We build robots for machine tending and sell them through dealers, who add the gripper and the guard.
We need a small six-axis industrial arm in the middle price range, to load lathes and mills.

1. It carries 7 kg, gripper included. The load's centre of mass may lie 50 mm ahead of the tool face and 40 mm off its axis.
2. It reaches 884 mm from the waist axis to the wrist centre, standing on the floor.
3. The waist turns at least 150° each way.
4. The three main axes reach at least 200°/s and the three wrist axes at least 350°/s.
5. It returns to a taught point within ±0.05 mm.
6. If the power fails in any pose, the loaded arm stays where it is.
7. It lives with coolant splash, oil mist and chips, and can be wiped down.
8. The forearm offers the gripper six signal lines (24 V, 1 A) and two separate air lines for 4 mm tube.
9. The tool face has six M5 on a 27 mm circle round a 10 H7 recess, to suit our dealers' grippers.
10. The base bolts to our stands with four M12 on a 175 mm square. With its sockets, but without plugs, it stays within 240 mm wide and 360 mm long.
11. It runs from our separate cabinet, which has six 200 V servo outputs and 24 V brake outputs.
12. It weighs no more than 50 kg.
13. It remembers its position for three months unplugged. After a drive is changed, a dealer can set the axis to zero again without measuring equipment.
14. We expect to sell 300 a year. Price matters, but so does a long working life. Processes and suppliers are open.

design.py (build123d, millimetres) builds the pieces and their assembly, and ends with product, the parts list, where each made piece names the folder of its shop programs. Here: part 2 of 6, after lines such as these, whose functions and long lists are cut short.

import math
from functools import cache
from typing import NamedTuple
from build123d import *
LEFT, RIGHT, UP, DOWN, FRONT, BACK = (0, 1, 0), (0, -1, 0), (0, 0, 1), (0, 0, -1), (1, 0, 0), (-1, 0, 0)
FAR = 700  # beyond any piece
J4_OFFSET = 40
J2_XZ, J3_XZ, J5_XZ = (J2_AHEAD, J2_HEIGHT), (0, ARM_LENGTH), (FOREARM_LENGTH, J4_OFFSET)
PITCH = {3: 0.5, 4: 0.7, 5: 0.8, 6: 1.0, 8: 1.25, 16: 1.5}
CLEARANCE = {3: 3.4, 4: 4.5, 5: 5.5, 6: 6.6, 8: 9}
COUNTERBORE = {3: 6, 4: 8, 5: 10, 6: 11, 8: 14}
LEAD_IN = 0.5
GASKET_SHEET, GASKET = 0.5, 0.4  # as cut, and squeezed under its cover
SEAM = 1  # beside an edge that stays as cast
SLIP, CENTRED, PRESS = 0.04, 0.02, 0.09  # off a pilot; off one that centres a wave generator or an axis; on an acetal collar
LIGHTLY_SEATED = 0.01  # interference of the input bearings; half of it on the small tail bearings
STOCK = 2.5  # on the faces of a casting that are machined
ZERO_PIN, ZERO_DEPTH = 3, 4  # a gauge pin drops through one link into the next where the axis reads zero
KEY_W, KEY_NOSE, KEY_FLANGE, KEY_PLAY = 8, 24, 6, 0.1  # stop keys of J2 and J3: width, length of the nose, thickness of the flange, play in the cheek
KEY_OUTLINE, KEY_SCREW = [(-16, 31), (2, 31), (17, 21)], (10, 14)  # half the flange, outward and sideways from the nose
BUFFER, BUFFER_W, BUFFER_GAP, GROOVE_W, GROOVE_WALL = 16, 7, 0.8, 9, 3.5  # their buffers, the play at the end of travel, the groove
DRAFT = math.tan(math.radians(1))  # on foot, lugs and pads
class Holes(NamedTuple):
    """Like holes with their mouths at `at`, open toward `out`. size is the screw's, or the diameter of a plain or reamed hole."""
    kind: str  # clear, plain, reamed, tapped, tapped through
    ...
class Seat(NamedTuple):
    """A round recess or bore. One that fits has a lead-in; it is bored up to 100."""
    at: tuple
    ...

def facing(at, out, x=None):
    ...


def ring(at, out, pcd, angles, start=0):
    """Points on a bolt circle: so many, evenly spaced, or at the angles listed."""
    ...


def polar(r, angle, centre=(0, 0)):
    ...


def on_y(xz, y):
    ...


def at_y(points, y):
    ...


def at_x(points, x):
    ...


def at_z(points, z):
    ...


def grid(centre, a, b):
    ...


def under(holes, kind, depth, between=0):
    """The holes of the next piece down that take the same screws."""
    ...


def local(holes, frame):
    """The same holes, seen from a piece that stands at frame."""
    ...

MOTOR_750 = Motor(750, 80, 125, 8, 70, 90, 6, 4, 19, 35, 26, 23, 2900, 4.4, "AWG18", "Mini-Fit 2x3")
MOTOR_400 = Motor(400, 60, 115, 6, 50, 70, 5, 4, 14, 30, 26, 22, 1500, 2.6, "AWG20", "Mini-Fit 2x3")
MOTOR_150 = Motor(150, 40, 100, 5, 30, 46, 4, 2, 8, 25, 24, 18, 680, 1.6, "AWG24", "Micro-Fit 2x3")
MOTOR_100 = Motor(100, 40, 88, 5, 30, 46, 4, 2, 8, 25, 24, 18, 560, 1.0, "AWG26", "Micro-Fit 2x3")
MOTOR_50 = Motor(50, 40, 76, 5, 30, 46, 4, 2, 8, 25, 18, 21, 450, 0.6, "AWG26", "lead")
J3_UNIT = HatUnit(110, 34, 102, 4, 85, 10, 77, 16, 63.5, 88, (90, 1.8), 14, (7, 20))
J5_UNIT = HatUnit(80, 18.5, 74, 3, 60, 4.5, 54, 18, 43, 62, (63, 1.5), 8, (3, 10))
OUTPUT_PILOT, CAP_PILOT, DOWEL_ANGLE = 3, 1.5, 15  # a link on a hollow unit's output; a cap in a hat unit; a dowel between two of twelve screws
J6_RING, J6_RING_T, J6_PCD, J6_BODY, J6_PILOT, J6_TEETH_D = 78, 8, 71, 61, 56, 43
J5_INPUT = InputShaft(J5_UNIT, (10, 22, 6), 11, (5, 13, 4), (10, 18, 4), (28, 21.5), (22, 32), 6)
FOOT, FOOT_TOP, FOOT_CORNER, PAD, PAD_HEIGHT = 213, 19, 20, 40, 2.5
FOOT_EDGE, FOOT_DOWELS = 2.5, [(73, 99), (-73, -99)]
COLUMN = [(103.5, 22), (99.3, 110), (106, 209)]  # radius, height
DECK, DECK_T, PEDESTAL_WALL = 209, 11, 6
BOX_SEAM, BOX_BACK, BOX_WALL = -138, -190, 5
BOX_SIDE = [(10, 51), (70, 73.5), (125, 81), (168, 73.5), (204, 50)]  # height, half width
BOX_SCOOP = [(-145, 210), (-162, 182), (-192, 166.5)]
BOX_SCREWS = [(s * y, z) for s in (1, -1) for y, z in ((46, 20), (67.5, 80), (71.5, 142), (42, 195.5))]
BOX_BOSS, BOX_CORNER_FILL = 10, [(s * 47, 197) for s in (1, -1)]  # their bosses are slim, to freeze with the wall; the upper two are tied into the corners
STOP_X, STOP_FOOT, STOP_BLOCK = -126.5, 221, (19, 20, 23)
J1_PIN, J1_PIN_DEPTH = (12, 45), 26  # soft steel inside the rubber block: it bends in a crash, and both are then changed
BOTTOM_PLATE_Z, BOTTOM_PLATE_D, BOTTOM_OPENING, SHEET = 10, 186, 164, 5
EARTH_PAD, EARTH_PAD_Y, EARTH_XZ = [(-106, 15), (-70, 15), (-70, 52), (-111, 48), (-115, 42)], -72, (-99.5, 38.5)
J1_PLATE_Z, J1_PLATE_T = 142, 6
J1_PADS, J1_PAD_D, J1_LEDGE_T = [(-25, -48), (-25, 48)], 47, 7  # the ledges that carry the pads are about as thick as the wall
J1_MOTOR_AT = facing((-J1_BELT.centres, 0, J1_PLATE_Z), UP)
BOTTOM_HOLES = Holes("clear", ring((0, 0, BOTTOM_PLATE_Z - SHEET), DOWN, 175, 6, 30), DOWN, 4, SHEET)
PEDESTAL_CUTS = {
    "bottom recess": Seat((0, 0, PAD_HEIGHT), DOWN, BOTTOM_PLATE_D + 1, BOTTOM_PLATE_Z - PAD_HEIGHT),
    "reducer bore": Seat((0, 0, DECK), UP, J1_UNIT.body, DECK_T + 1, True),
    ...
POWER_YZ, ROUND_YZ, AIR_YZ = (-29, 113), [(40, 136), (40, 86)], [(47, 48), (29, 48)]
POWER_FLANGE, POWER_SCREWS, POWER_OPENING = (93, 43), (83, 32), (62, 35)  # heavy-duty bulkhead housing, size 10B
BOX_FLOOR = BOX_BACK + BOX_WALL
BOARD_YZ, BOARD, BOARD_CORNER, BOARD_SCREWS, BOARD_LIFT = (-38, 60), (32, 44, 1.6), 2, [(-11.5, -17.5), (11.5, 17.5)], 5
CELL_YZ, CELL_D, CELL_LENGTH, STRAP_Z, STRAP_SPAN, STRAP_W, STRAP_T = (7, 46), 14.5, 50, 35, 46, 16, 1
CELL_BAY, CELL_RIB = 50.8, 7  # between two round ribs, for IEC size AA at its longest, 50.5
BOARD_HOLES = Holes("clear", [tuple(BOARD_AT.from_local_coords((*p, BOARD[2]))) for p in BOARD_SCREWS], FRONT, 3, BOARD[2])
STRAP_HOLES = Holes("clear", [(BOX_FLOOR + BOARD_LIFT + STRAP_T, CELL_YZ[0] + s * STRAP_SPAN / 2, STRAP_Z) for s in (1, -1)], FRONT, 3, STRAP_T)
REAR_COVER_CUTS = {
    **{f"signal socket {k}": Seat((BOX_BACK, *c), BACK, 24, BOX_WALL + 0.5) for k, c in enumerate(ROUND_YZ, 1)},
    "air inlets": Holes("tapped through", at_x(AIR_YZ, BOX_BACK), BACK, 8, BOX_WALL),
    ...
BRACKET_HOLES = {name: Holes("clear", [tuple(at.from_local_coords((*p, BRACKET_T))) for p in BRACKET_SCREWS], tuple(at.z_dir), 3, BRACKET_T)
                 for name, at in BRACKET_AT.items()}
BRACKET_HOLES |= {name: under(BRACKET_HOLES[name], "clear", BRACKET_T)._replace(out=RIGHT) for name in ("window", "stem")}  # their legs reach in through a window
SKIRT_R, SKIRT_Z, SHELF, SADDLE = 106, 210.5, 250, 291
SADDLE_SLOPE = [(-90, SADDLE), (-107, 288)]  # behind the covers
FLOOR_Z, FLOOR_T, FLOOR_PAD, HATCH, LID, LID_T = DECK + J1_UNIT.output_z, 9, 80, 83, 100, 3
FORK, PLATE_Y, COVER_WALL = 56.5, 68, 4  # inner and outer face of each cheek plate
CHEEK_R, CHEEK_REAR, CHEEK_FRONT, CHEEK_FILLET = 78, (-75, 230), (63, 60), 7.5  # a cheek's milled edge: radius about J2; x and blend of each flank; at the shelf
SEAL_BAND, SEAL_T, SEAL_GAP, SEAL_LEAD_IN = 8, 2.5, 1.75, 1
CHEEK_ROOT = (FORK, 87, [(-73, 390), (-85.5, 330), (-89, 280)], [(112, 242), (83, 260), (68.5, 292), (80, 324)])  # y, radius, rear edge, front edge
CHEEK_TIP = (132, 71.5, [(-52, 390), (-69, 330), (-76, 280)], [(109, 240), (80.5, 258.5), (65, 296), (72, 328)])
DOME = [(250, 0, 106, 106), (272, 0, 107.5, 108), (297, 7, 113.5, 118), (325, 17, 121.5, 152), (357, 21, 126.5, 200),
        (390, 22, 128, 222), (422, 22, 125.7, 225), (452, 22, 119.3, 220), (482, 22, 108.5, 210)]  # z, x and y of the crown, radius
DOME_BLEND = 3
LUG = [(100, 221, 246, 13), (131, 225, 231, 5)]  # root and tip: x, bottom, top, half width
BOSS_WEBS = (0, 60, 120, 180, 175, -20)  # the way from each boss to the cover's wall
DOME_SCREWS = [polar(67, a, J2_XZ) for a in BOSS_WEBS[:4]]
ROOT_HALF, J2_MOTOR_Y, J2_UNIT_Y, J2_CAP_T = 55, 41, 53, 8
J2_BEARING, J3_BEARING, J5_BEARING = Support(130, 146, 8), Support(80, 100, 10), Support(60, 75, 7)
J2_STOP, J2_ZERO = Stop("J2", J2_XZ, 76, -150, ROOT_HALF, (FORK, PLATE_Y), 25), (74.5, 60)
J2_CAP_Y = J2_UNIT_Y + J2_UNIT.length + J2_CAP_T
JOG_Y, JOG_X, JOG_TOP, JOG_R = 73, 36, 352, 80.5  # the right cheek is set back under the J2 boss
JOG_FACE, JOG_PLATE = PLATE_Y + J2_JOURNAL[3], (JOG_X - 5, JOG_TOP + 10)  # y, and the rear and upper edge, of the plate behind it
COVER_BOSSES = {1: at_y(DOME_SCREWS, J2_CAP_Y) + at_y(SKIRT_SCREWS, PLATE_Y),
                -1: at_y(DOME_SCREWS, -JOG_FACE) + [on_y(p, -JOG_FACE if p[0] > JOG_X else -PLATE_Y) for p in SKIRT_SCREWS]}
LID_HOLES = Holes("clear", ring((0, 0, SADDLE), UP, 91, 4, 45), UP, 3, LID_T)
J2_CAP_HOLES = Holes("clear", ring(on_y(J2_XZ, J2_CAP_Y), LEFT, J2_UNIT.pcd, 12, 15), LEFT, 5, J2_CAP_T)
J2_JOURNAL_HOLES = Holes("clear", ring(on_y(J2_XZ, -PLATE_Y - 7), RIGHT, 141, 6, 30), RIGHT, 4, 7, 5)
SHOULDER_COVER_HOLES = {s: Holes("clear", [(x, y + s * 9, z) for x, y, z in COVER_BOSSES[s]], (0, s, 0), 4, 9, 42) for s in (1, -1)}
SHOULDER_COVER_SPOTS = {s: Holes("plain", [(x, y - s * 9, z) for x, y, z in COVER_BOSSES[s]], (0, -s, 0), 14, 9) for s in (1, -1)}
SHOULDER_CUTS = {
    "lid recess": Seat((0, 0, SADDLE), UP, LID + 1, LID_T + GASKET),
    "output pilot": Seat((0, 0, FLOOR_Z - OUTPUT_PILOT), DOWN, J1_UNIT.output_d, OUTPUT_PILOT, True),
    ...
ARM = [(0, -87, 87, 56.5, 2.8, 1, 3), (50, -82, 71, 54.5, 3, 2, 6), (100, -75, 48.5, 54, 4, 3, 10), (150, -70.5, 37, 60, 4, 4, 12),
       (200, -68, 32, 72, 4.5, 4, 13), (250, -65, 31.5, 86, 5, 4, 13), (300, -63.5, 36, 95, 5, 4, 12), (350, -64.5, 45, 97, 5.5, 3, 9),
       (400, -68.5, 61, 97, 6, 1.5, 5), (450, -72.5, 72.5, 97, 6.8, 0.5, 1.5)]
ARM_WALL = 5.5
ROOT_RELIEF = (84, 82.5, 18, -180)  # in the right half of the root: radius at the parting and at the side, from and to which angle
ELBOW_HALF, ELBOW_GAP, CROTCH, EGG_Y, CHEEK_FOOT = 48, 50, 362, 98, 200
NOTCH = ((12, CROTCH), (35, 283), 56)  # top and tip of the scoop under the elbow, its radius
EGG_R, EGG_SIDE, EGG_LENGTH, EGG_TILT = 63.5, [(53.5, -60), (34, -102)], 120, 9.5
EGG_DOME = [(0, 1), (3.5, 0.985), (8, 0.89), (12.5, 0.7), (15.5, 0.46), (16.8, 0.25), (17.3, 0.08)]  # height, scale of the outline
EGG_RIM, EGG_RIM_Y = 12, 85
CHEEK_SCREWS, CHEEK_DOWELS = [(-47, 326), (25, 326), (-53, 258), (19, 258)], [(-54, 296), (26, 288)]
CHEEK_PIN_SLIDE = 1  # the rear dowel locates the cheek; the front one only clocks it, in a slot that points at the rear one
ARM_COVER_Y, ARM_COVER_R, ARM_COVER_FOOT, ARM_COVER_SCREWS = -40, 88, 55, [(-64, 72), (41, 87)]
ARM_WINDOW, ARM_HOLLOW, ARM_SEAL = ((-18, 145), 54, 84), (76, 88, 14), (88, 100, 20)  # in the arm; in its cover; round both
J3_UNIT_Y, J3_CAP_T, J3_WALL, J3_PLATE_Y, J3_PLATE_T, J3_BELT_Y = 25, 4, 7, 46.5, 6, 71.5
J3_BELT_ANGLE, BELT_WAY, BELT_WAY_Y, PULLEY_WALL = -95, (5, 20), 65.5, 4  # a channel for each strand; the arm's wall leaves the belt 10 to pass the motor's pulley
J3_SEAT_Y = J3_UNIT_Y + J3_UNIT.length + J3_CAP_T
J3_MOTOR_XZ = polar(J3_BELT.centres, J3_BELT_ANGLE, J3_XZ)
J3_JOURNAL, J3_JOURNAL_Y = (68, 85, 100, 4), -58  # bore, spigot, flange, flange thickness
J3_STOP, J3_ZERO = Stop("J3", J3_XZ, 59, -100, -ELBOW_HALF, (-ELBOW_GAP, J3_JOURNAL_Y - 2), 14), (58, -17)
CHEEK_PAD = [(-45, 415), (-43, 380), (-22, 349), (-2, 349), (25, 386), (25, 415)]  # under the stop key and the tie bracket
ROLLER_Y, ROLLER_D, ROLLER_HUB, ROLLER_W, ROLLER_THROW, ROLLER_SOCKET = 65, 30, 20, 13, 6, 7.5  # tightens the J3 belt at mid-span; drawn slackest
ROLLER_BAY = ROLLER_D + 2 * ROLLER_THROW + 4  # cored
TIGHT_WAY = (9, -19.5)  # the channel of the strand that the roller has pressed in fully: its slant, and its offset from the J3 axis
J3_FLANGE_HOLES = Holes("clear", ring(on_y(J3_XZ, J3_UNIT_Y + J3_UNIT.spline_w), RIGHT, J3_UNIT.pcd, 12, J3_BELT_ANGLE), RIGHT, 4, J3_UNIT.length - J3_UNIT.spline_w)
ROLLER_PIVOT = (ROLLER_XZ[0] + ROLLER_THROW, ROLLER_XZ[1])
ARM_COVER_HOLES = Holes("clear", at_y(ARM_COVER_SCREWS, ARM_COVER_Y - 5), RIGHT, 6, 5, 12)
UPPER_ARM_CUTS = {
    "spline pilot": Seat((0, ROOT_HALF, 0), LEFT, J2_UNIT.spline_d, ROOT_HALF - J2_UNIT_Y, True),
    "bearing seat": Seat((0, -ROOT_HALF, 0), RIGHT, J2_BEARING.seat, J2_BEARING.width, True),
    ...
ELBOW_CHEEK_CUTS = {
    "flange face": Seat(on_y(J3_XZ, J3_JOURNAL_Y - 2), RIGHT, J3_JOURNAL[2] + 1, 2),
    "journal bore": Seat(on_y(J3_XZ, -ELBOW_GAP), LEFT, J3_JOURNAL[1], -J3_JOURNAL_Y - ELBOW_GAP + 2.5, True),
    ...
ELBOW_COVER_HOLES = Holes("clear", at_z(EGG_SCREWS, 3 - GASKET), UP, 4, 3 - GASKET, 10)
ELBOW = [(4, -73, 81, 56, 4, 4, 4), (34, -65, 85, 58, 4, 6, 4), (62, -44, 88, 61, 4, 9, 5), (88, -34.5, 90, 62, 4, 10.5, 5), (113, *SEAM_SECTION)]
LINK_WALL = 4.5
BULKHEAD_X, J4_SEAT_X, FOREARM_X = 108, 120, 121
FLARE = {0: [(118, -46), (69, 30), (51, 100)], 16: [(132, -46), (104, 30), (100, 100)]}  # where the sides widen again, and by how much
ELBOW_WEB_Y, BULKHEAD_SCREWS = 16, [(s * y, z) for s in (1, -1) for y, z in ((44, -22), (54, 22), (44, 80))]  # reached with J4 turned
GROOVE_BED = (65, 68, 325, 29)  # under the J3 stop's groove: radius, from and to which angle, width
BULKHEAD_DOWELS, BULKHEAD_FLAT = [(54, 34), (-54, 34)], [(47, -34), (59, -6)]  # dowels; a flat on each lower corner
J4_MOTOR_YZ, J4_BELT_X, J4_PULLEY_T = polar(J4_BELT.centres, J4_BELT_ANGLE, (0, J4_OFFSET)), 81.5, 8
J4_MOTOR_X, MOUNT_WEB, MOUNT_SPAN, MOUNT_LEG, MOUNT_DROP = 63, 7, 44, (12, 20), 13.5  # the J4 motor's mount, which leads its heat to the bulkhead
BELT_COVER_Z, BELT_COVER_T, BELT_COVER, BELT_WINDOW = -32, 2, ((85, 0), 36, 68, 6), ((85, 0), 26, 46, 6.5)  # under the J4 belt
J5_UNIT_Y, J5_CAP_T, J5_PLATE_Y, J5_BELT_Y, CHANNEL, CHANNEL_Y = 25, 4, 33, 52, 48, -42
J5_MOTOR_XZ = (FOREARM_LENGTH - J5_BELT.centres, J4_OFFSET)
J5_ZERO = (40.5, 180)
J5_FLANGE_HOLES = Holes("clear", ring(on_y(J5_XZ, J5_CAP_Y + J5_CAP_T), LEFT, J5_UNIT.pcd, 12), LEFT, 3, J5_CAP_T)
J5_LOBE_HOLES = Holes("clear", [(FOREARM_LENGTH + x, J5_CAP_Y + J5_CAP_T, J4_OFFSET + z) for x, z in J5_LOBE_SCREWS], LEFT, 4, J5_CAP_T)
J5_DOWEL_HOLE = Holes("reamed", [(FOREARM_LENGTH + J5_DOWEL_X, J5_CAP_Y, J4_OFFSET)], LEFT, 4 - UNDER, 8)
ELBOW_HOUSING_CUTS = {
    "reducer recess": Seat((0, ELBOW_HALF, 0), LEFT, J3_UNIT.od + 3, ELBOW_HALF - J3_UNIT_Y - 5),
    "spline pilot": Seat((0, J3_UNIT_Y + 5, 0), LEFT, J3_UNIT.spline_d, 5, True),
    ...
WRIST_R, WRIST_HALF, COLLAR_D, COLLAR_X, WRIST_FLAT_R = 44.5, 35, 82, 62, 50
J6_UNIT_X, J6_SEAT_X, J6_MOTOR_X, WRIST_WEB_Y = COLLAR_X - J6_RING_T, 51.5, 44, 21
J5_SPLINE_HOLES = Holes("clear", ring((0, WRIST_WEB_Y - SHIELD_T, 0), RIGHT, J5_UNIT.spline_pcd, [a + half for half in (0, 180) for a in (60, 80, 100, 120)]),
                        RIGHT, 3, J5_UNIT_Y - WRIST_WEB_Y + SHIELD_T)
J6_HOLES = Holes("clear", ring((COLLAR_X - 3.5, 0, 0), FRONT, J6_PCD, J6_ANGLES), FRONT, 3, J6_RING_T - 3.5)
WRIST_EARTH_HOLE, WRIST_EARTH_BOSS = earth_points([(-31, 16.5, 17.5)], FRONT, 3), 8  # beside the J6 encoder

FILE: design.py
WRIST_CUTS = {
    "reducer recess": Seat((0, WRIST_HALF, 0), LEFT, J5_UNIT.od + 2, WRIST_HALF - J5_UNIT_Y - 3.5),
    "spline pilot": Seat((0, J5_UNIT_Y + 3.5, 0), LEFT, J5_UNIT.spline_d, 3.5, True),
    "bearing seat": Seat((0, -WRIST_HALF, 0), RIGHT, J5_BEARING.seat, J5_BEARING.width, True),
    "inner face": Seat((0, J5_BEARING.width - WRIST_HALF, 0), RIGHT, 67, WRIST_HALF - J5_BEARING.width + WRIST_WEB_Y),
    "input bearing seat": Seat((0, J5_UNIT_Y, 0), LEFT, J5_INPUT.tail[1] + LIGHTLY_SEATED, J5_INPUT.tail_depth, True),
    "input bearing relief": Holes("plain", [(0, J5_UNIT_Y, 0)], LEFT, 11, J5_UNIT_Y - WRIST_WEB_Y),
    "J5 zero": Holes("reamed", [on_y(polar(*J5_ZERO), -WRIST_HALF)], RIGHT, ZERO_PIN, ZERO_DEPTH),
    "J6 reducer seat": Seat((COLLAR_X, 0, 0), FRONT, J6_RING, COLLAR_X - J6_SEAT_X, True),
    "adapter recess": Seat((J6_SEAT_X, 0, 0), FRONT, 63, J6_SEAT_X - J6_MOTOR_X + 0.5),
    "spline screws": Holes("clear", [(x, J5_UNIT_Y, z) for x, _, z in J5_SPLINE_HOLES.at], LEFT, 3, J5_SPLINE_HOLES.depth),
    "earth screw": under(WRIST_EARTH_HOLE, "tapped", 5),
    "J6 screws": under(J6_HOLES, "tapped", 8, J6_UNIT_X - J6_SEAT_X)}

# where the units and motors stand, each in the link that carries it
UNIT_AT = {1: facing((0, 0, DECK), UP), 2: facing(on_y(J2_XZ, J2_UNIT_Y), LEFT), 3: facing(on_y(J3_XZ, J3_UNIT_Y), LEFT),
           4: facing((J4_SEAT_X, 0, J4_OFFSET), FRONT), 5: facing(on_y(J5_XZ, J5_UNIT_Y), LEFT), 6: facing((J6_UNIT_X, 0, 0), FRONT)}
MOTOR_AT = {1: J1_MOTOR_AT, 2: facing((0, J2_MOTOR_Y, 0), LEFT), 3: facing(on_y(J3_MOTOR_XZ, J3_PLATE_Y), LEFT, DOWN),
            4: facing((J4_MOTOR_X, *J4_MOTOR_YZ), FRONT, RIGHT), 5: facing(on_y(J5_MOTOR_XZ, J5_PLATE_Y), LEFT, BACK), 6: facing((J6_MOTOR_X, 0, 0), FRONT, RIGHT)}
MOTORS = {1: MOTOR_750, 2: MOTOR_750, 3: MOTOR_400, 4: MOTOR_150, 5: MOTOR_100, 6: MOTOR_50}
BOTTOM_PLATE_AT, LID_AT = facing((0, 0, BOTTOM_PLATE_Z - SHEET), UP), facing((0, 0, SADDLE - LID_T), UP)
J2_JOURNAL_AT, J3_JOURNAL_AT, J5_JOURNAL_AT = (facing(on_y(xz, y), LEFT) for xz, y in ((J2_XZ, -PLATE_Y), (J3_XZ, J3_JOURNAL_Y), (J5_XZ, CHANNEL_Y)))
YOKE_RISE, YOKE_REACH, YOKE_W, YOKE_T, YOKE_TIE = 44, 122, 14, 3, 22  # the harness yoke over the J2 motor


def motor_holes(motor, z, kind, depth, out=DOWN):
    return Holes(kind, ring((0, 0, z), UP, motor.pcd, motor.screws, 45), out, motor.screw, depth)


def pulley_holes(unit, thickness):
    return Holes("clear", ring((0, 0, unit.input_z - thickness), DOWN, unit.input_pcd, 6), DOWN, unit.input_screw, thickness)


BOTTOM_PLATE_CUTS = [local(h, BOTTOM_PLATE_AT) for h in (BOTTOM_HOLES, under(BRACKET_HOLES["base"], "tapped through", SHEET))]
LID_CUTS = [local(LID_HOLES, LID_AT)]
J2_CAP_CUTS = [local(h, UNIT_AT[2]) for h in (J2_CAP_HOLES, Holes("tapped through", at_y(DOME_SCREWS, J2_CAP_Y), LEFT, 4, J2_CAP_T))]
J3_CAP_CUTS = [local(under(J3_FLANGE_HOLES, "clear", J3_CAP_T), UNIT_AT[3])]
J5_CAP_CUTS = [local(h, UNIT_AT[5]) for h in (J5_FLANGE_HOLES, J5_LOBE_HOLES, J5_DOWEL_HOLE._replace(out=RIGHT, size=4, depth=J5_CAP_T + 0.5))]
J5_CAP_SEATS = {"bearing seat": Seat((0, 0, J5_INPUT.bearing_z), DOWN, J5_INPUT.bearing[1] - LIGHTLY_SEATED, J5_INPUT.bearing[2], True),
                "seal bore": Seat((0, 0, J5_INPUT.bearing_z + J5_INPUT.bearing[2]), DOWN, J5_INPUT.seal[1], J5_INPUT.seal[2] + 2),
                "recess under the pulley": Seat((0, 0, J5_UNIT.length + J5_CAP_T), UP, 35, J5_UNIT.length + J5_CAP_T - J5_INPUT.hub[1])}
J6_ADAPTER_CUTS = [local(under(J6_HOLES, "clear", J6_UNIT_X - J6_SEAT_X), MOTOR_AT[6]), motor_holes(MOTOR_50, J6_UNIT_X - J6_MOTOR_X - 2.2, "tapped through", 8, UP)]
J2_JOURNAL_CUTS = [local(h, J2_JOURNAL_AT) for h in (J2_JOURNAL_HOLES, Holes("tapped", at_y(DOME_SCREWS, -JOG_FACE), RIGHT, 4, 8.2))]


# ================================================================ shapes that several pieces share
def side(y):
    """Sketches on it read (x, z); its normal points to the right."""
    return Plane((0, y, 0), FRONT, RIGHT)


def across(x):
    """Sketches on it read (z, -y); its normal points forward."""
    return Plane((x, 0, 0), UP, FRONT)


def slab(x=(-FAR, FAR), y=(-FAR, FAR), z=(-FAR, FAR)):
    return Solid.make_box(*(abs(b - a) for a, b in (x, y, z)), Plane((min(x), min(y), min(z))))


def rod(at, out, d, length):
    return Solid.make_cylinder(d / 2, length, facing(at, out))


def drum(xz, d, y0, y1):
    return rod(on_y(xz, min(y0, y1)), LEFT, d, abs(y1 - y0))


def prism(outline, y0, y1):
    """An outline in (x, z), drawn out across the link."""
    return Solid.extrude(side(y0) * outline, (0, y1 - y0, 0))


def tapered(outline, y0, y1):
    """The same with draft: the outline is drawn in toward y1."""
    box = outline.bounding_box()
    smaller = outline.scale(1 - 3 * DRAFT * abs(y1 - y0) / min(box.size.X, box.size.Y), about=outline.center())
    return Solid.make_loft([(side(y0) * outline).outer_wire(), (side(y1) * smaller).outer_wire()], True)


def draft_wedge(at, out, reach=120):
    """What draft takes off a face that stands square to the parting; `at` lies on the parting."""
    plane = Plane(at, LEFT, Vector(LEFT).cross(Vector(out)))
    roof = polygon((-reach, -reach * DRAFT), (0, 0), (reach, -reach * DRAFT), (reach, 3), (-reach, 3))
    return Solid.extrude(plane.offset(-reach) * roof, plane.z_dir * 2 * reach)


def polygon(*points):
    return Face(Wire.make_polygon(points))


def sketched(shape, at=(0, 0), **sizes):
    with BuildSketch() as sketch:
        with Locations(at):
            shape(**sizes)
    return sketch.face()


def rounded(at, width, height, radius):
    return sketched(RectangleRounded, at, width=width, height=height, radius=radius)


def arc_slot(r, start, end, width):
    return sketched(SlotArc, arc=Edge.make_circle(r, start_angle=start, end_angle=end), height=width)


def broken(profile, chamfer=0.4, mouths=None):
    """A lathe profile of (diameter, z), anticlockwise, as (radius, z) with its outside corners chamfered. mouths: what comes off the first and the last."""
    corners, out, (first, last) = [Vector(d / 2, z) for d, z in profile], [], mouths or (chamfer, chamfer)
    for before, corner, after, size in zip(corners[-1:] + corners, corners, corners[1:] + corners[:1], [first, *[chamfer] * (len(profile) - 2), last]):
        back, on = before - corner, after - corner
        if size and corner.X and on.cross(back).Z > 0 and min(back.length, on.length) > size + 1.1 * chamfer:
            out += [corner + back.normalized() * size, corner + on.normalized() * size]
        else:
            out.append(corner)
    return [(p.X, p.Y) for p in out]


def turned(profile, chamfer=0.4):
    return Solid.revolve(Plane.XZ * polygon(*broken(profile, chamfer)), 360, Axis.Z)


def tube(bore, d, z0, z1, chamfer=0.3):
    return turned([(bore, z0), (d, z0), (d, z1), (bore, z1)], chamfer)


def remove(*solids):
    add(list(solids), mode=Mode.SUBTRACT)


def drill_size(holes):
    """The drill ahead of a tap or reamer."""
    return round(holes.size - PITCH[holes.size], 2) if holes.kind == "tapped" else round(holes.size - 0.2, 1)


def drill_depth(holes):
    """How deep the drill's full diameter goes ahead of a tap or reamer in a blind hole."""
    return holes.depth + (2 * PITCH[holes.size] if holes.kind == "tapped" else 1)


def machine(*cuts):
    """Cuts seats and holes into the piece that is being built. Threads are drawn at their major diameter."""
    for cut in cuts:
        if isinstance(cut, Seat):
            steps, places = [(cut.d, -cut.depth), *([(cut.d, -LEAD_IN), (cut.d + 2 * LEAD_IN, 0)] if cut.fits else [(cut.d, 0)])], [cut.at]
        else:
            d, places = CLEARANCE[cut.size] if cut.kind == "clear" else cut.size, cut.at
            steps = [(d, -cut.depth), (d, 0)]
            if cut.kind == "tapped through":  # the tap runs on past the wall
                cut = cut._replace(kind="tapped", depth=cut.depth + 2 * PITCH[d])
                steps = [(d, -cut.depth), (d, 0)]
            if cut.kind in ("tapped", "reamed"):
                core = drill_size(cut)
                steps = [(core, -drill_depth(cut)), (core, -cut.depth), *steps]
            if cut.sink:
                steps += [(COUNTERBORE[cut.size], 0), (COUNTERBORE[cut.size], cut.sink)]
        cutter = turned([(0, steps[0][1]), *steps, (0, steps[-1][1])], 0)
        remove(*(facing(at, cut.out) * cutter for at in places))


def barrel(u0, u1, half, end_crown, side_crown, corner, wall=0):
    """A link's section: four crowned sides with round corners; with wall, the room inside it."""
    u0, u1, half = u0 + wall, u1 - wall, half - wall
    a, b, h = u0 + end_crown, u1 - end_crown, half - side_crown
    with BuildSketch() as section:
        with BuildLine():
            ThreePointArc((b, -h), (u1, 0), (b, h))
            ThreePointArc((b, h), ((a + b) / 2, half), (a, h))
            ThreePointArc((a, h), (u0, 0), (a, -h))
            ThreePointArc((a, -h), ((a + b) / 2, -half), (b, -h))
        make_face()
        fillet(section.vertices(), max(corner - wall, 3) if wall else corner)
    return section.face()


def link_body(rows, plane, wall, round_ends):
    """A loft through barrel sections. Ends 0 and -1 may close round, by half a turn of their section."""
    with BuildPart() as body:
        loft([plane(row[0]) * barrel(*row[1:], wall) for row in rows])
        for end in round_ends:
            at, *sizes = rows[end]
            middle = (sizes[0] + sizes[1]) / 2
            half = (barrel(*sizes, wall) & slab(x=(middle, -FAR if end else FAR))).face()
            add(plane(at) * Solid.revolve(half, 180, Axis((middle, 0, 0), LEFT)))
    return body.solid()


# ================================================================ pedestal
def box_section(wall=0):
    (low, y0), *middle, (high, y1) = BOX_SIDE
    flank = [(low + wall, y0 - 0.7 * wall), *((z, y - 1.04 * wall) for z, y in middle), (high - wall, y1 - 0.45 * wall)]
    other = [(z, -y) for z, y in flank]
    with BuildSketch() as section:
        with BuildLine():
            Spline(*flank)
            ThreePointArc(flank[-1], (high + 2 - wall, 0), other[-1])
            Spline(*other)
            ThreePointArc(flank[0], (low - 2 + wall, 0), other[0])
        make_face()
    return section.face()


def pedestal_skin(stock=0):
    (foot_r, foot_z), waist, top = COLUMN
    with BuildPart() as skin:
        with BuildSketch(Plane.XY.offset(-stock)) as foot:
            Polygon(*((s * FOOT / 2 * (1 + DRAFT * (0.5 - abs(k))), s * k * FOOT / 2) for s in (1, -1) for k in (-1, 0, 1)), align=None)
            fillet([v for v in foot.vertices() if abs(v.Y) > 1], FOOT_CORNER)
        extrude(amount=FOOT_TOP + 2 + stock)
        remove(draft_wedge((0, 0, FOOT_TOP + 1), UP), slab(y=(-FAR, 0)))
        fillet([e for e in skin.faces().sort_by(Axis.Z)[-1].edges() if e.center().Y > 1], FOOT_EDGE)
        mirror(about=Plane.XZ)
        with BuildSketch(Plane.XZ):
            with BuildLine():
                RadiusArc((foot_r + 2.4, FOOT_TOP - 1.2), (foot_r, foot_z), 6)
                ThreePointArc((foot_r, foot_z), waist, top)
                Polyline(top, (0, DECK), (0, FOOT_TOP - 1.2), (foot_r + 2.4, FOOT_TOP - 1.2))
            make_face()
        revolve(axis=Axis.Z)
        extrude(across(BOX_SEAM - stock) * box_section(), amount=90 + stock, dir=FRONT)
        post = polygon(*grid((STOP_X, STOP_FOOT - 10 + stock / 2), 21, 22 + stock))
        add([tapered(post, 0, 20), tapered(post, 0, -20), tapered(polygon(*EARTH_PAD), -45, EARTH_PAD_Y)])
    return skin.solid()


def pedestal_room(stock=0):
    """The core: column and motor box, less the ledges and pads of the motor plate and the bosses of the rear cover."""
    low, waist, top = [(r - PEDESTAL_WALL, z) for r, z in COLUMN]
    roof, ledge = (top[0] - 1.5, DECK - DECK_T), J1_PLATE_Z + J1_PLATE_T
    with BuildPart() as room:
        with BuildSketch(Plane.XZ) as section:
            with BuildLine():
                ThreePointArc((low[0], 15), waist, roof)
                Polyline(roof, (0, roof[1]), (0, -1), (BOTTOM_OPENING / 2, -1), (BOTTOM_OPENING / 2, 15), (low[0], 15))
            make_face()
            fillet(section.vertices().sort_by(Axis.X)[-2:], 4)
        revolve(axis=Axis.Z)
        extrude(across(BOX_SEAM - 10) * box_section(PEDESTAL_WALL), amount=105, dir=FRONT)
        remove(*(slab((-50, 0), (s * 40, s * 110), (ledge + 11 - J1_LEDGE_T, ledge + 11)) for s in (1, -1)))
        remove(*(rod(p, UP, J1_PAD_D, 5 + stock) - slab(y=(-40, 40)) for p in at_z(J1_PADS, ledge - stock)))
        remove(*(rod(p, FRONT, d, 26) for d, places in ((BOX_BOSS, BOX_SCREWS), (BOX_BOSS / 2, BOX_CORNER_FILL)) for p in at_x(places, BOX_SEAM - 11)))
        remove(rod((STOP_X, 0, STOP_FOOT), DOWN, 22, J1_PIN_DEPTH + 8))
    return room.solid()


def make_pedestal():
    between = FOOT / 2 - PAD
    with BuildPart() as pedestal:
        add(pedestal_skin())
        remove(pedestal_room())
        remove(slab(x=(-between, between), z=(-1, PAD_HEIGHT)), slab(y=(-between, between), z=(-1, PAD_HEIGHT)), slab(z=(STOP_FOOT, FAR)))
        machine(*PEDESTAL_CUTS.values())
    return pedestal.part


def rear_cover_body(wall=0, rim=BOX_SEAM - GASKET, back=BOX_BACK):
    """The rear box's end, drawn in for draft, with its scooped top edge."""
    scoop = [(x + 0.72 * wall, z - 0.72 * wall) for x, z in BOX_SCOOP]
    with BuildPart() as body:
        loft([across(rim) * box_section(wall), across(back) * box_section(wall + 1.4)])
        with BuildSketch(side(0)):
            with BuildLine():
                ThreePointArc(*scoop)
                Polyline(scoop[2], (-220, scoop[2][1] - 4), (-220, scoop[0][1]), scoop[0])
            make_face()
        extrude(amount=100, both=True, mode=Mode.SUBTRACT)
    return body.solid()


def rear_cover_room(stock=0):
    with BuildPart() as room:
        add(rear_cover_body(COVER_WALL, BOX_SEAM + 4, BOX_FLOOR))
        remove(*(rod(p, FRONT, 15, 70) for p in at_x(BOX_SCREWS, BOX_BACK)))
        remove(*(rod((BOX_BACK, y, z), FRONT, 8, BOX_WALL + BOARD_LIFT + stock) for _, y, z in BOARD_HOLES.at + STRAP_HOLES.at))
        remove(*(rod((BOX_FLOOR, CELL_YZ[0] - CELL_D, CELL_YZ[1] + s * (CELL_BAY + CELL_RIB) / 2), LEFT, CELL_RIB, 2 * CELL_D) for s in (1, -1)))  # ribs at the sleeved cells' ends
    return room.solids().sort_by(SortBy.VOLUME)[-1]


def power_opening():
    return rounded(POWER_YZ, *POWER_OPENING, 3.5)


def make_rear_cover():
    with BuildPart() as cover:
        add(rear_cover_body())
        remove(rear_cover_room())
        extrude(Plane.YZ.offset(BOX_BACK) * power_opening(), amount=BOX_WALL + 0.5, dir=FRONT, mode=Mode.SUBTRACT)
        machine(*REAR_COVER_CUTS.values())
    return cover.part

def make_stop_block():
    """A rubber buffer, stretched over the stop pin."""
    d, length = J1_PIN
    with BuildPart() as block:
        extrude(Plane.XY.offset(STOP_FOOT) * rounded((STOP_X, 0), *STOP_BLOCK[:2], 2), amount=STOP_BLOCK[2], taper=1)
        add(Solid.make_cone(d / 2 - 0.1, d / 2 - 0.4, length - J1_PIN_DEPTH, facing((STOP_X, 0, STOP_FOOT), UP)), mode=Mode.SUBTRACT)
    return block.part


# ================================================================ shoulder
def cheek_outline(r, rear, front, wall=0):
    """A cheek from the side: round over J2, full at the back, hollow at the front where the arm dips."""
    rear = [(x + wall, z) for x, z in rear]
    front = [(x - wall * lean, z) for (x, z), lean in zip(front, (2, 1.5, 1.2, 1.2))]
    start, *_, end = crown = [polar(r - wall, a, J2_XZ) for a in range(-25, 136, 20)]
    with BuildSketch() as outline:
        with BuildLine():
            for k in range(0, len(crown) - 1, 2):
                ThreePointArc(*crown[k:k + 3])
            Spline(end, *rear, tangents=(polar(1, 225), (0, -1)))
            Polyline(rear[-1], (rear[-1][0], 230), (front[0][0], 230), front[0])
            Spline(*front, start, tangents=(polar(1, 151), polar(1, 65)))
        make_face()
    return outline.face()


def saddle_scoop():
    """The ramp in front of the saddle, between the cheeks."""
    return Solid.extrude(across(100) * rounded((288, 0), 80, 2 * FORK - 9, 10), (-60, 0, 54))


def jog_room():
    return prism(polygon((JOG_X, 305), (92, 255), (120, 255), (120, JOG_TOP), (JOG_X, JOG_TOP)), -JOG_Y, -45)


def cheek_jog():
    return jog_room() - drum(J2_XZ, 2 * JOG_R, -90, -40)


def cheek_land(gap=0):
    """The milled edge of a cheek, on its shelf; with a gap, the land in its cover."""
    (x, z), (rear, full), (front, hollow), shelf, end = J2_XZ, CHEEK_REAR, CHEEK_FRONT, SHELF - SEAM + gap, SKIRT_R + 14
    nape, chin = math.degrees(math.acos((x - rear - full) / (full - CHEEK_R))), -math.degrees(math.acos((front + hollow - x) / (CHEEK_R + hollow)))
    crown = [polar(CHEEK_R + gap, a, J2_XZ) for a in (chin, 90, nape)]
    back, waist = (rear - gap, z - polar(full - CHEEK_R, nape)[1]), (front + gap, z + polar(CHEEK_R + hollow, chin)[1])
    with BuildSketch() as land:
        with BuildLine():
            RadiusArc(waist, crown[0], hollow - gap)
            ThreePointArc(*crown)
            RadiusArc(back, crown[2], full + gap)
            Polyline(back, (back[0], shelf), (-end, shelf), (-end, shelf - 20), (end, shelf - 20), (end, shelf), (waist[0], shelf), waist)
        make_face()
        fillet([v for v in land.vertices() if v.Y < shelf + 1 and abs(v.X) < SKIRT_R], CHEEK_FILLET - gap)
    return land.face()


def jog_plate(gap=0):
    """The part of the right cheek that stands out behind the jog."""
    rear, top, shelf = JOG_PLATE[0] - gap, JOG_PLATE[1] + gap, SHELF - SEAM + gap
    with BuildSketch() as outline:
        Polygon((0, shelf - 5), (FAR, shelf - 5), (FAR, top), (rear, top), (rear, shelf), (0, shelf), align=None)
        fillet(outline.vertices().sort_by_distance((rear, shelf))[0], 10.5 - gap)
        add(cheek_land(gap), mode=Mode.INTERSECT)
    return outline.face()


def jog_land():
    """The land in the right cover goes on round that plate."""
    rear, top = JOG_PLATE[0] - 10, JOG_PLATE[1] + 10
    with BuildSketch() as outline:
        add(cheek_land(SEAL_GAP))
        Polygon((rear, 0), (FAR, 0), (FAR, top), (rear, top), align=None, mode=Mode.INTERSECT)
        fillet([v for v in outline.vertices() if v.Y > top - 1 or not rear + 1 < v.X < SKIRT_R], 8)
    return outline.face()


def stop_lug():
    def section(x, low, high, half):
        lean = 1.5 * DRAFT * half
        return Wire.make_polygon([(x, 0, low), (x, half, low + lean), (x, half, high - lean), (x, 0, high), (x, -half, high - lean), (x, -half, low + lean)])
    return Solid.make_loft([section(*sizes) for sizes in LUG], True)


def stop_key_steps(stop):
    """Nose, shank and flange: outline, and z from and to."""
    inner, outer = (abs(y - stop.face) for y in stop.cheek)
    with BuildSketch() as nose:
        add(stop.shank())
        for end in stop.buffers:
            split(bisect_by=end, keep=Keep.BOTTOM)
    with BuildSketch() as flange:
        Polygon(*((stop.r + outward, s * sideways) for s in (-1, 1) for outward, sideways in KEY_OUTLINE[::-s]), align=None)
        Circle(stop.r - KEY_W / 2, mode=Mode.SUBTRACT)
        fillet(flange.vertices(), 2)
    return [(nose.face(), -stop.reach, inner), (stop.shank(), inner, outer), (flange.face(), outer, outer + KEY_FLANGE)]


def stepped(steps, *cuts):
    with BuildPart() as piece:
        for outline, low, high in steps:
            extrude(Plane.XY.offset(low) * outline, amount=high - low, dir=UP)
        machine(*cuts)
    return piece.part


def make_j2_stop_key():
    return stepped(stop_key_steps(J2_STOP), local(J2_STOP.holes, J2_STOP.plane))


def make_j3_stop_key():
    return stepped(stop_key_steps(J3_STOP), local(J3_STOP.holes, J3_STOP.plane))


def stop_buffer(stop):
    """Polyurethane, 95 Shore A. It gives a quarter of its length before it fills the groove."""
    with BuildPart() as buffer:
        with BuildSketch():
            Rectangle(stop.reach, BUFFER_W)
        extrude(amount=BUFFER, taper=0.6)
        fillet(buffer.edges().group_by(Axis.Z)[-1].filter_by(Axis.X), 3.2)
    return buffer.part


def make_j2_buffer():
    return stop_buffer(J2_STOP)


def make_j3_buffer():
    return stop_buffer(J3_STOP)


def shoulder_skin(stock=0):
    flank, shelf = FORK - SEAM, SHELF - SEAM
    with BuildPart() as skin:
        add(prism(cheek_outline(*CHEEK_ROOT[1:]), -flank - stock, flank + stock) & slab(z=(0, SADDLE)))
        add(prism(polygon((0, shelf - 5), (0, SADDLE), *SADDLE_SLOPE, (SADDLE_SLOPE[1][0], shelf - 5)), -flank - stock, flank + stock))
        add(slab(z=(SKIRT_Z - stock, shelf)))
        remove(saddle_scoop())
        add([prism(cheek_land(stock), s * flank, s * (PLATE_Y + stock)) for s in (1, -1)])
        add(prism(jog_plate(stock), -FORK, -JOG_FACE - stock))
        add([slab(y=(s * flank, s * FAR), z=(shelf - 5, shelf + stock)) for s in (1, -1)])
        remove(slab(y=(-FORK, FORK), z=(SADDLE, FAR)), tube(2 * SKIRT_R, 4 * FAR, 0, SADDLE + 1, 0))
        add(stop_lug())
    return skin.solid()


def shoulder_rooms(stock=0):
    """The skirt over the J1 reducer, and the cable chamber with its hatch and its window to the right cover."""
    top, roof = FLOOR_Z + FLOOR_T - 1, SADDLE - 2 * SHEET
    with BuildPart() as skirt:
        add(rod((0, 0, SKIRT_Z - 10), UP, 2 * (SKIRT_R - 6), FLOOR_Z - SKIRT_Z + 10))
        add(tube(118, 2 * (SKIRT_R - 6), FLOOR_Z, FLOOR_Z + 2.5, 0))
        add([tube(130, 2 * (SKIRT_R - 6), FLOOR_Z, SHELF - 7, 0) & slab(y=(s * (FORK + 2), s * FAR)) for s in (1, -1)])
        remove(rod((0, 0, FLOOR_Z), DOWN, 118, OUTPUT_PILOT + stock))
    with BuildPart() as chamber:
        add(prism(polygon((-110, top), (92, top), (72, 258), (49, roof), (-110, roof)), -FORK + 5.5, FORK - 5.5))
        add(rod((0, 0, 0), UP, 2 * (SKIRT_R - 6), FAR), mode=Mode.INTERSECT)
        add(rod((0, 0, top + 5), UP, HATCH, 60))
        add(prism(rounded((0, 266), 56, 28, 12), -PLATE_Y - 10, -40))
        remove(rod((0, 0, FLOOR_Z), UP, FLOOR_PAD, FLOOR_T + stock))
    return skirt.solid(), chamber.solid()


def make_shoulder():
    with BuildPart() as shoulder:
        add(shoulder_skin())
        remove(cheek_jog(), *shoulder_rooms(), prism(J2_STOP.slot(), ROOT_HALF, PLATE_Y))
        machine(*SHOULDER_CUTS.values())
    return shoulder.part


@cache
def shoulder_cover_body(wall=0):
    """A tapered band under a dome that sinks into the skirt."""
    def segment(z, x, y, r):
        y, r = y - wall, r - wall
        chord = math.sqrt(r ** 2 - (r - y + 40) ** 2)
        a, b = (x - chord, 40, z), (x + chord, 40, z)
        return Face(Wire([Edge.make_three_point_arc(a, (x, y, z), b), Edge.make_line(b, a)]))
    with BuildPart() as body:
        loft([side(y - wall / 4) * cheek_outline(*sizes, wall) for y, *sizes in (CHEEK_ROOT, CHEEK_TIP)])
        loft([segment(z - wall / 4, *sizes) for z, *sizes in DOME], mode=Mode.INTERSECT)
        if not wall:
            fillet(body.faces().sort_by(Axis.Y)[-1].edges().filter_by(lambda edge: edge.center().Z > SHELF + 10), DOME_BLEND)
    return body.solid()


def shoulder_cover_skin(s, wall=0):
    return shoulder_cover_body(wall) if s > 0 else shoulder_cover_body(wall).mirror(Plane.XZ)


def shoulder_cover_room(s, stock=0):
    with BuildPart() as room:
        add(shoulder_cover_skin(s, COVER_WALL))
        remove(*(Solid.make_cone(6.5, 8.5, 60, facing((x, y - s * stock, z), (0, s, 0))) for x, y, z in COVER_BOSSES[s]))
        remove(*(tapered(Pos(x, z) * Rot(0, 0, a) * polygon(*grid((12, 0), 26, 14)), y + s * 60, y + s * 0.5) for (x, y, z), a in zip(COVER_BOSSES[s], BOSS_WEBS)))
        inside = prism(cheek_land(SEAL_GAP - STOCK), 0, s * SKIRT_R)
        remove(slab(y=(0, s * PLATE_Y)) - inside)  # the land
        if s < 0:
            remove(slab((JOG_X, FAR), (0, -JOG_FACE), (0, JOG_PLATE[1] + 1)) - inside)
            add(jog_room())
    return room.solids().sort_by(SortBy.VOLUME)[-1]


def shoulder_cover(s):
    with BuildPart() as cover:
        add(shoulder_cover_skin(s))
        remove(shoulder_cover_room(s))
        remove(slab(z=(0, SHELF - SEAM + SEAL_GAP)), prism(cheek_land(SEAL_GAP), 0, s * PLATE_Y))
        loft([side(s * (FORK + SEAL_LEAD_IN - k)) * cheek_land(SEAL_GAP + k) for k in (-0.5, SEAL_LEAD_IN + 0.5)], ruled=True, mode=Mode.SUBTRACT)
        if s < 0:
            remove(prism(jog_land(), 0, -JOG_FACE))
        machine(SHOULDER_COVER_SPOTS[s], SHOULDER_COVER_HOLES[s])
    return cover.part


def cheek_seal(s):
    """Foam strip round the cheek's edge, as it is before the cover squeezes it; on the right it steps out over the jog."""
    with BuildPart() as seal:
        add(slab(y=(s * (PLATE_Y - SEAL_BAND), s * PLATE_Y)))
        if s < 0:
            add(slab((JOG_X, FAR), (-PLATE_Y, -JOG_FACE), (0, JOG_PLATE[1])))
            remove(slab((JOG_X, FAR), (0, SEAL_BAND - JOG_FACE), (0, JOG_PLATE[1] - SEAL_BAND)))
        add(prism(cheek_land(SEAL_T), -SKIRT_R, SKIRT_R), mode=Mode.INTERSECT)
        remove(prism(cheek_land(), -SKIRT_R, SKIRT_R), tube(2 * SKIRT_R - 1, FAR, 0, SADDLE, 0))
    return seal.part


def shelf_seal(s):
    """Under the cover's lower edge, from one end of the cheek's strip to the other."""
    with BuildPart() as seal:
        add(tube(2 * SKIRT_R - 11, 2 * SKIRT_R - 1, SHELF - SEAM, SHELF - SEAM + SEAL_T, 0))
        add(slab(y=(s * PLATE_Y, s * FAR)), mode=Mode.INTERSECT)
        remove(slab((JOG_X, FAR), (0, -JOG_FACE)))
    return seal.part


def make_left_shoulder_cover():
    return shoulder_cover(1)


def make_right_shoulder_cover():
    return shoulder_cover(-1)


# ================================================================ upper arm
@cache
def arm_body(wall=0):
    return link_body(ARM, Plane.XY.offset, wall, (0, -1))


def egg(inset=0):
    """The elbow covers' outline about J3, its small end toward -y."""
    r, ((x1, y1), (x2, y2)) = EGG_R - inset, EGG_SIDE
    flank = [(r, 0), (x1 - 0.95 * inset, y1 + 0.3 * inset), (x2 - 0.8 * inset, y2 + 0.6 * inset)]
    with BuildSketch() as outline:
        with BuildLine():
            ThreePointArc((r, 0), (0, r), (-r, 0))
            Spline(*((-x, y) for x, y in flank), (0, inset - EGG_LENGTH), *flank[::-1], tangents=((0, -1), (0, 1)))
        make_face()
    return outline.face()


def egg_on_arm(inset=0):
    return Pos(*J3_XZ) * Rot(0, 0, -EGG_TILT) * egg(inset)


def motor_window():
    """The J3 motor and its plate go in here, between the cheek's screws."""
    with BuildSketch() as window:
        with Locations(J3_MOTOR_XZ):
            RectangleRounded(64, 64, 11)
            RectangleRounded(44, 102, 6)
    return window.face()


def elbow_notch(wall=0):
    """The scoop in the arm's front, under the fork."""
    top, tip, r = NOTCH
    along = (Vector(on_y(tip, 0)) - Vector(on_y(top, 0))).normalized()
    start = Vector(on_y(top, 0)) + along.cross(Vector(LEFT)) * r - along * 30
    return Solid.make_cylinder(r + wall, 150, Plane(start, along.cross(Vector(LEFT)), along)) & slab(y=(-ELBOW_GAP - wall, ELBOW_GAP + wall))


def arm_cover_outline(gap=0):
    """The lower cover from the side: it ends round the root, and at the foot of the elbow cheek."""
    with BuildSketch() as outline:
        Polygon((-120, ARM_COVER_FOOT + gap), (120, ARM_COVER_FOOT + 25 + gap), (120, CHEEK_FOOT - gap), (-120, CHEEK_FOOT - gap), align=None)
        Circle(ARM_COVER_R + gap, mode=Mode.SUBTRACT)
        fillet(outline.vertices().filter_by_position(Axis.X, -100, 100), 11)
    return outline.face()


def root_faces():
    """Both sides of the root are faced to run between the shoulder's cheeks."""
    return [drum((0, 0), 220, s * ROOT_HALF, s * 70) for s in (1, -1)]


def root_relief(wall=0):
    at_parting, at_side, front, rear = ROOT_RELIEF

    def section(y, r, wider):
        angles = (front + wider, (front + rear) / 2, rear - wider)
        inner, outer = ([on_y(polar(radius, a), y) for a in angles] for radius in (r - wall, 110))
        return Wire([Edge.make_three_point_arc(*inner), Edge.make_line(inner[2], outer[2]), Edge.make_three_point_arc(*outer[::-1]), Edge.make_line(outer[0], inner[0])])
    return Solid.make_loft([section(wall, at_parting, wall), section(-60, at_side, wall + 1)], True)


def upper_arm_skin(stock=0):
    with BuildPart() as skin:
        add(arm_body())
        remove(slab(y=(-FAR, -ELBOW_GAP - stock), z=(CHEEK_FOOT - 1 - stock, FAR)), root_relief())
        remove(prism(arm_cover_outline(stock), -100, ARM_COVER_Y - stock))
        add([prism(egg_on_arm(), EGG_RIM_Y, EGG_Y + stock), drum((0, 0), 160, -ROOT_HALF - STOCK, ROOT_HALF + STOCK)])
        add(prism(J2_STOP.groove(GROOVE_WALL), ROOT_HALF - 5, ROOT_HALF + STOCK) & slab((-FAR, 20), z=(10, FAR)))  # the groove's lip, where the arm narrows
    return skin.solids().sort_by(SortBy.VOLUME)[-1]


def upper_arm_gap():
    """The room of the elbow housing."""
    return slab(y=(-FAR, ELBOW_GAP), z=(CROTCH, FAR)) + elbow_notch()


def upper_arm_room(stock=0):
    """The core: root, stem, and the belt's way up the left cheek."""
    motor_wall = J3_PLATE_Y + J3_PLATE_T
    with BuildPart() as room:
        add([arm_body(ARM_WALL), arm_body(PULLEY_WALL) & prism(rounded(J3_MOTOR_XZ, 54, 70, 14), J3_BELT_Y, FAR)])
        remove(slab(y=(-FAR, ARM_COVER_Y + 7), z=(ARM_COVER_FOOT - 6, CHEEK_FOOT + 6)), slab(y=(-FAR, -ELBOW_GAP + 8)))  # right wall
        remove(slab(y=(-FAR, J3_SEAT_Y + J3_WALL), z=(CROTCH - ARM_WALL, FAR)) - prism(rounded((-7, 360), 80, 56, 8), ELBOW_GAP + 7, FAR)
               - drum(ROLLER_PIVOT, ROLLER_BAY, ELBOW_GAP + 7, FAR))  # crotch, reducer's wall
        remove(slab(y=(EGG_RIM_Y, FAR), z=(322, FAR)))  # cover's rim
        remove(slab(y=(motor_wall + 2, motor_wall + 8), z=(226, CROTCH)), prism(rounded(J3_MOTOR_XZ, 44, 100, 10), motor_wall - stock, motor_wall + 4))
        remove(elbow_notch(ARM_WALL), root_relief(ARM_WALL - 0.5))
        remove(prism(J2_STOP.groove(GROOVE_WALL + 1), J2_STOP.floor - GROOVE_WALL - 1, 70), drum(ROLLER_PIVOT, ROLLER_HUB, ELBOW_GAP, ROLLER_Y + STOCK))  # round the stop's groove, roller's boss
        remove(drum((0, 0), 122, J2_MOTOR_Y - 2, 70), drum((0, 0), 190, ROOT_HALF - 8, 70))  # web between motor and reducer
        remove(*(drum(p, 16, -70, -ELBOW_GAP + 14) for p in CHEEK_SCREWS + CHEEK_DOWELS), *(drum(p, 20, -70, ARM_COVER_Y + 14) for p in ARM_COVER_SCREWS))
        add([drum((0, 0), 138, -65, -25), prism(rounded(*ARM_WINDOW, 12), -65, -25), prism(motor_window(), -65, -25)])
        add(prism(rounded(J3_MOTOR_XZ, 64, 66, 14), J3_PLATE_Y, motor_wall + 12))
        add(prism(egg_on_arm(EGG_RIM), EGG_RIM_Y - 5, EGG_Y + 10))
    return room.solids().sort_by(SortBy.VOLUME)[-1]


def belt_ways():
    ways = [(0, s * sum(BELT_WAY) / 2) for s in (1, -1)] + [TIGHT_WAY]
    return [Pos(*J3_XZ) * Rot(0, 0, J3_BELT_ANGLE + slant) * rounded((52, offset), 44, BELT_WAY[1] - BELT_WAY[0], 7) for slant, offset in ways]


def make_upper_arm():
    with BuildPart() as arm:
        add(upper_arm_skin())
        remove(upper_arm_gap())
        remove(upper_arm_room())
        remove(*root_faces(), prism(J2_STOP.groove(), J2_STOP.floor, FORK), *(prism(outline, BELT_WAY_Y, J3_BELT_Y) for outline in belt_ways()))
        machine(*UPPER_ARM_CUTS.values())
    return arm.part


def elbow_cheek_skin(stock=0):
    with BuildPart() as skin:
        add(arm_body())
        add(slab(y=(-FAR, -ELBOW_GAP + stock), z=(CHEEK_FOOT + 0.3, FAR)), mode=Mode.INTERSECT)
        add(prism(egg_on_arm(), -EGG_RIM_Y, -EGG_Y - stock))
    return skin.solid()


def elbow_cheek_room(stock=0):
    floor = -ELBOW_GAP - ARM_WALL
    with BuildPart() as room:
        add(arm_body(ARM_WALL))
        add(slab(y=(-FAR, floor), z=(CHEEK_FOOT + 8, FAR)), mode=Mode.INTERSECT)
        remove(slab(y=(-FAR, -EGG_RIM_Y), z=(322, FAR)))
        remove(*(drum(p, 19, -110, -40) for p in CHEEK_SCREWS), *(drum(p, 14, -ELBOW_GAP - 14, -40) for p in CHEEK_DOWELS))
        remove(drum(J3_XZ, J3_JOURNAL[2] + 8, J3_JOURNAL_Y - 2, -40), prism(polygon(*CHEEK_PAD), J3_STOP.cheek[1] - stock, -40))  # journal's seat, pad
        add([prism(rounded(J3_MOTOR_XZ, 54, 102, 20), floor - 5, -30), drum(J3_XZ, J3_JOURNAL[1] - 5, floor - 8, -30)])
        add(prism(egg_on_arm(EGG_RIM), -EGG_RIM_Y + 5, -EGG_Y - 10))
    return room.solids().sort_by(SortBy.VOLUME)[-1]


def cheek_dowel_slot():
    """For the front dowel, as deep as the rear one's hole."""
    (x0, z0), (x1, z1) = CHEEK_DOWELS
    hole, slant = ELBOW_CHEEK_CUTS["dowel"], math.degrees(math.atan2(z1 - z0, x1 - x0))
    outline = sketched(SlotCenterToCenter, (x1, z1), center_separation=CHEEK_PIN_SLIDE, height=hole.size + SLIP, rotation=slant)
    return prism(outline, -ELBOW_GAP, -ELBOW_GAP - hole.depth)


def make_elbow_cheek():
    with BuildPart() as cheek:
        add(elbow_cheek_skin())
        remove(elbow_cheek_room(), prism(J3_STOP.slot(), *J3_STOP.cheek), cheek_dowel_slot())
        machine(*ELBOW_CHEEK_CUTS.values())
    return cheek.part


def arm_cover_skin(stock=0):
    with BuildPart() as skin:
        add(arm_body())
        loft([side(ARM_COVER_Y + y) * arm_cover_outline(gap) for y, gap in ((5, SEAM - 0.2), (-40, SEAM + 0.6))], ruled=True, mode=Mode.INTERSECT)
        remove(slab(y=(ARM_COVER_Y + stock, FAR)))
    return skin.solid()


def arm_seal_outline():
    return rounded(ARM_WINDOW[0], *ARM_SEAL)


def arm_cover_room():
    width, length, corner = ARM_HOLLOW
    hollow = Solid.make_loft([(side(y) * rounded(ARM_WINDOW[0], width - d, length - d, corner)).outer_wire() for y, d in ((-35, 0), (-75, 4))])
    return hollow & arm_body(ARM_WALL)


def make_arm_cover():
    with BuildPart() as cover:
        add(arm_cover_skin())
        remove(arm_cover_room(), *root_faces(), prism(arm_seal_outline(), ARM_COVER_Y, ARM_COVER_Y - SEAM))
        machine(ARM_COVER_HOLES)
    return cover.part


def egg_dome(rows, drop=0):
    crown = Vector(0, -18)
    wires = [egg().outer_wire().scale(k, about=crown).moved(Pos(0, 0, z - drop)) for z, k in rows]
    return Solid.make_loft([*wires, Vertex(0, crown.Y, EGG_DOME[-1][0] + 0.05 - drop)])


def elbow_cover_room():
    return egg_dome([(-3, 0.82), (6, 0.79), *EGG_DOME[3:]], COVER_WALL)


def make_elbow_cover():
    with BuildPart() as cover:
        add(egg_dome(EGG_DOME))
        remove(elbow_cover_room())
        machine(ELBOW_COVER_HOLES)
    return cover.part


# ================================================================ elbow housing and forearm
def elbow_body(wall=0):
    """Flat on both sides where it runs between the cheeks."""
    def behind(edge):
        return Face(Wire([Edge.make_three_point_arc(*edge), *Wire.make_polygon([edge[2], (-100, 100), (-100, -100), (edge[0][0], -100), edge[0]], close=False).edges()]))
    with BuildPart() as body:
        add(link_body(ELBOW, across, wall, (0,)))
        for s in (1, -1):
            loft([side(s * (ELBOW_HALF - wall + rise)) * behind([(x + wall / 3, z) for x, z in edge]) for rise, edge in FLARE.items()], ruled=True, mode=Mode.SUBTRACT)
    return body.solid()


def elbow_room():
    with BuildPart() as room:
        add(elbow_body(LINK_WALL))
        remove(drum((0, 0), J3_UNIT.od + 12, J3_UNIT_Y, 70), drum((0, 0), 95, ELBOW_WEB_Y - 1.5, 70))  # round the reducer
        remove(drum((0, 0), J3_BEARING.d + 12, -70, -34), drum((0, 0), 2 * J3_STOP.r + 24, -70, J3_BEARING.width - ELBOW_HALF - 0.5))  # round the bearing
        remove(prism(arc_slot(*GROOVE_BED), -70, J3_STOP.floor + GROOVE_WALL))  # round the stop's groove, out to the wall
        remove(Solid.extrude(Plane.XY.offset(BELT_COVER_Z + LINK_WALL) * belt_cover_outline(5), (0, 0, -30)))  # behind the belt cover
        remove(*(rod(p, FRONT, 14, 30) for p in at_x(BULKHEAD_SCREWS + BULKHEAD_DOWELS, BULKHEAD_X - 15)))
        add(drum((0, 0), J3_BEARING.d - 7, -60, -25))
    return room.solids().sort_by(SortBy.VOLUME)[-1]


def belt_cover_outline(grown=0):
    at, length, width, corner = BELT_COVER
    return rounded(at, length + 2 * grown, width + 2 * grown, corner + grown)


def belt_cover_pad(stock=0):
    return Solid.extrude(Plane.XY.offset(BELT_COVER_Z - stock) * belt_cover_outline(0.5), (0, 0, stock + 3))


def make_elbow_housing():
    with BuildPart() as housing:
        add([elbow_body(), belt_cover_pad()])
        remove(slab(x=(BULKHEAD_X, FAR)))
        remove(elbow_room(), prism(J3_STOP.groove(), -ELBOW_GAP, J3_STOP.floor))
        extrude(Plane.XY.offset(BELT_COVER_Z) * belt_cover_outline(1), amount=20, dir=DOWN, mode=Mode.SUBTRACT)
        extrude(Plane.XY.offset(BELT_COVER_Z) * rounded(*BELT_WINDOW), amount=LINK_WALL + 1, dir=UP, mode=Mode.SUBTRACT)
        machine(*ELBOW_HOUSING_CUTS.values())
    return housing.part
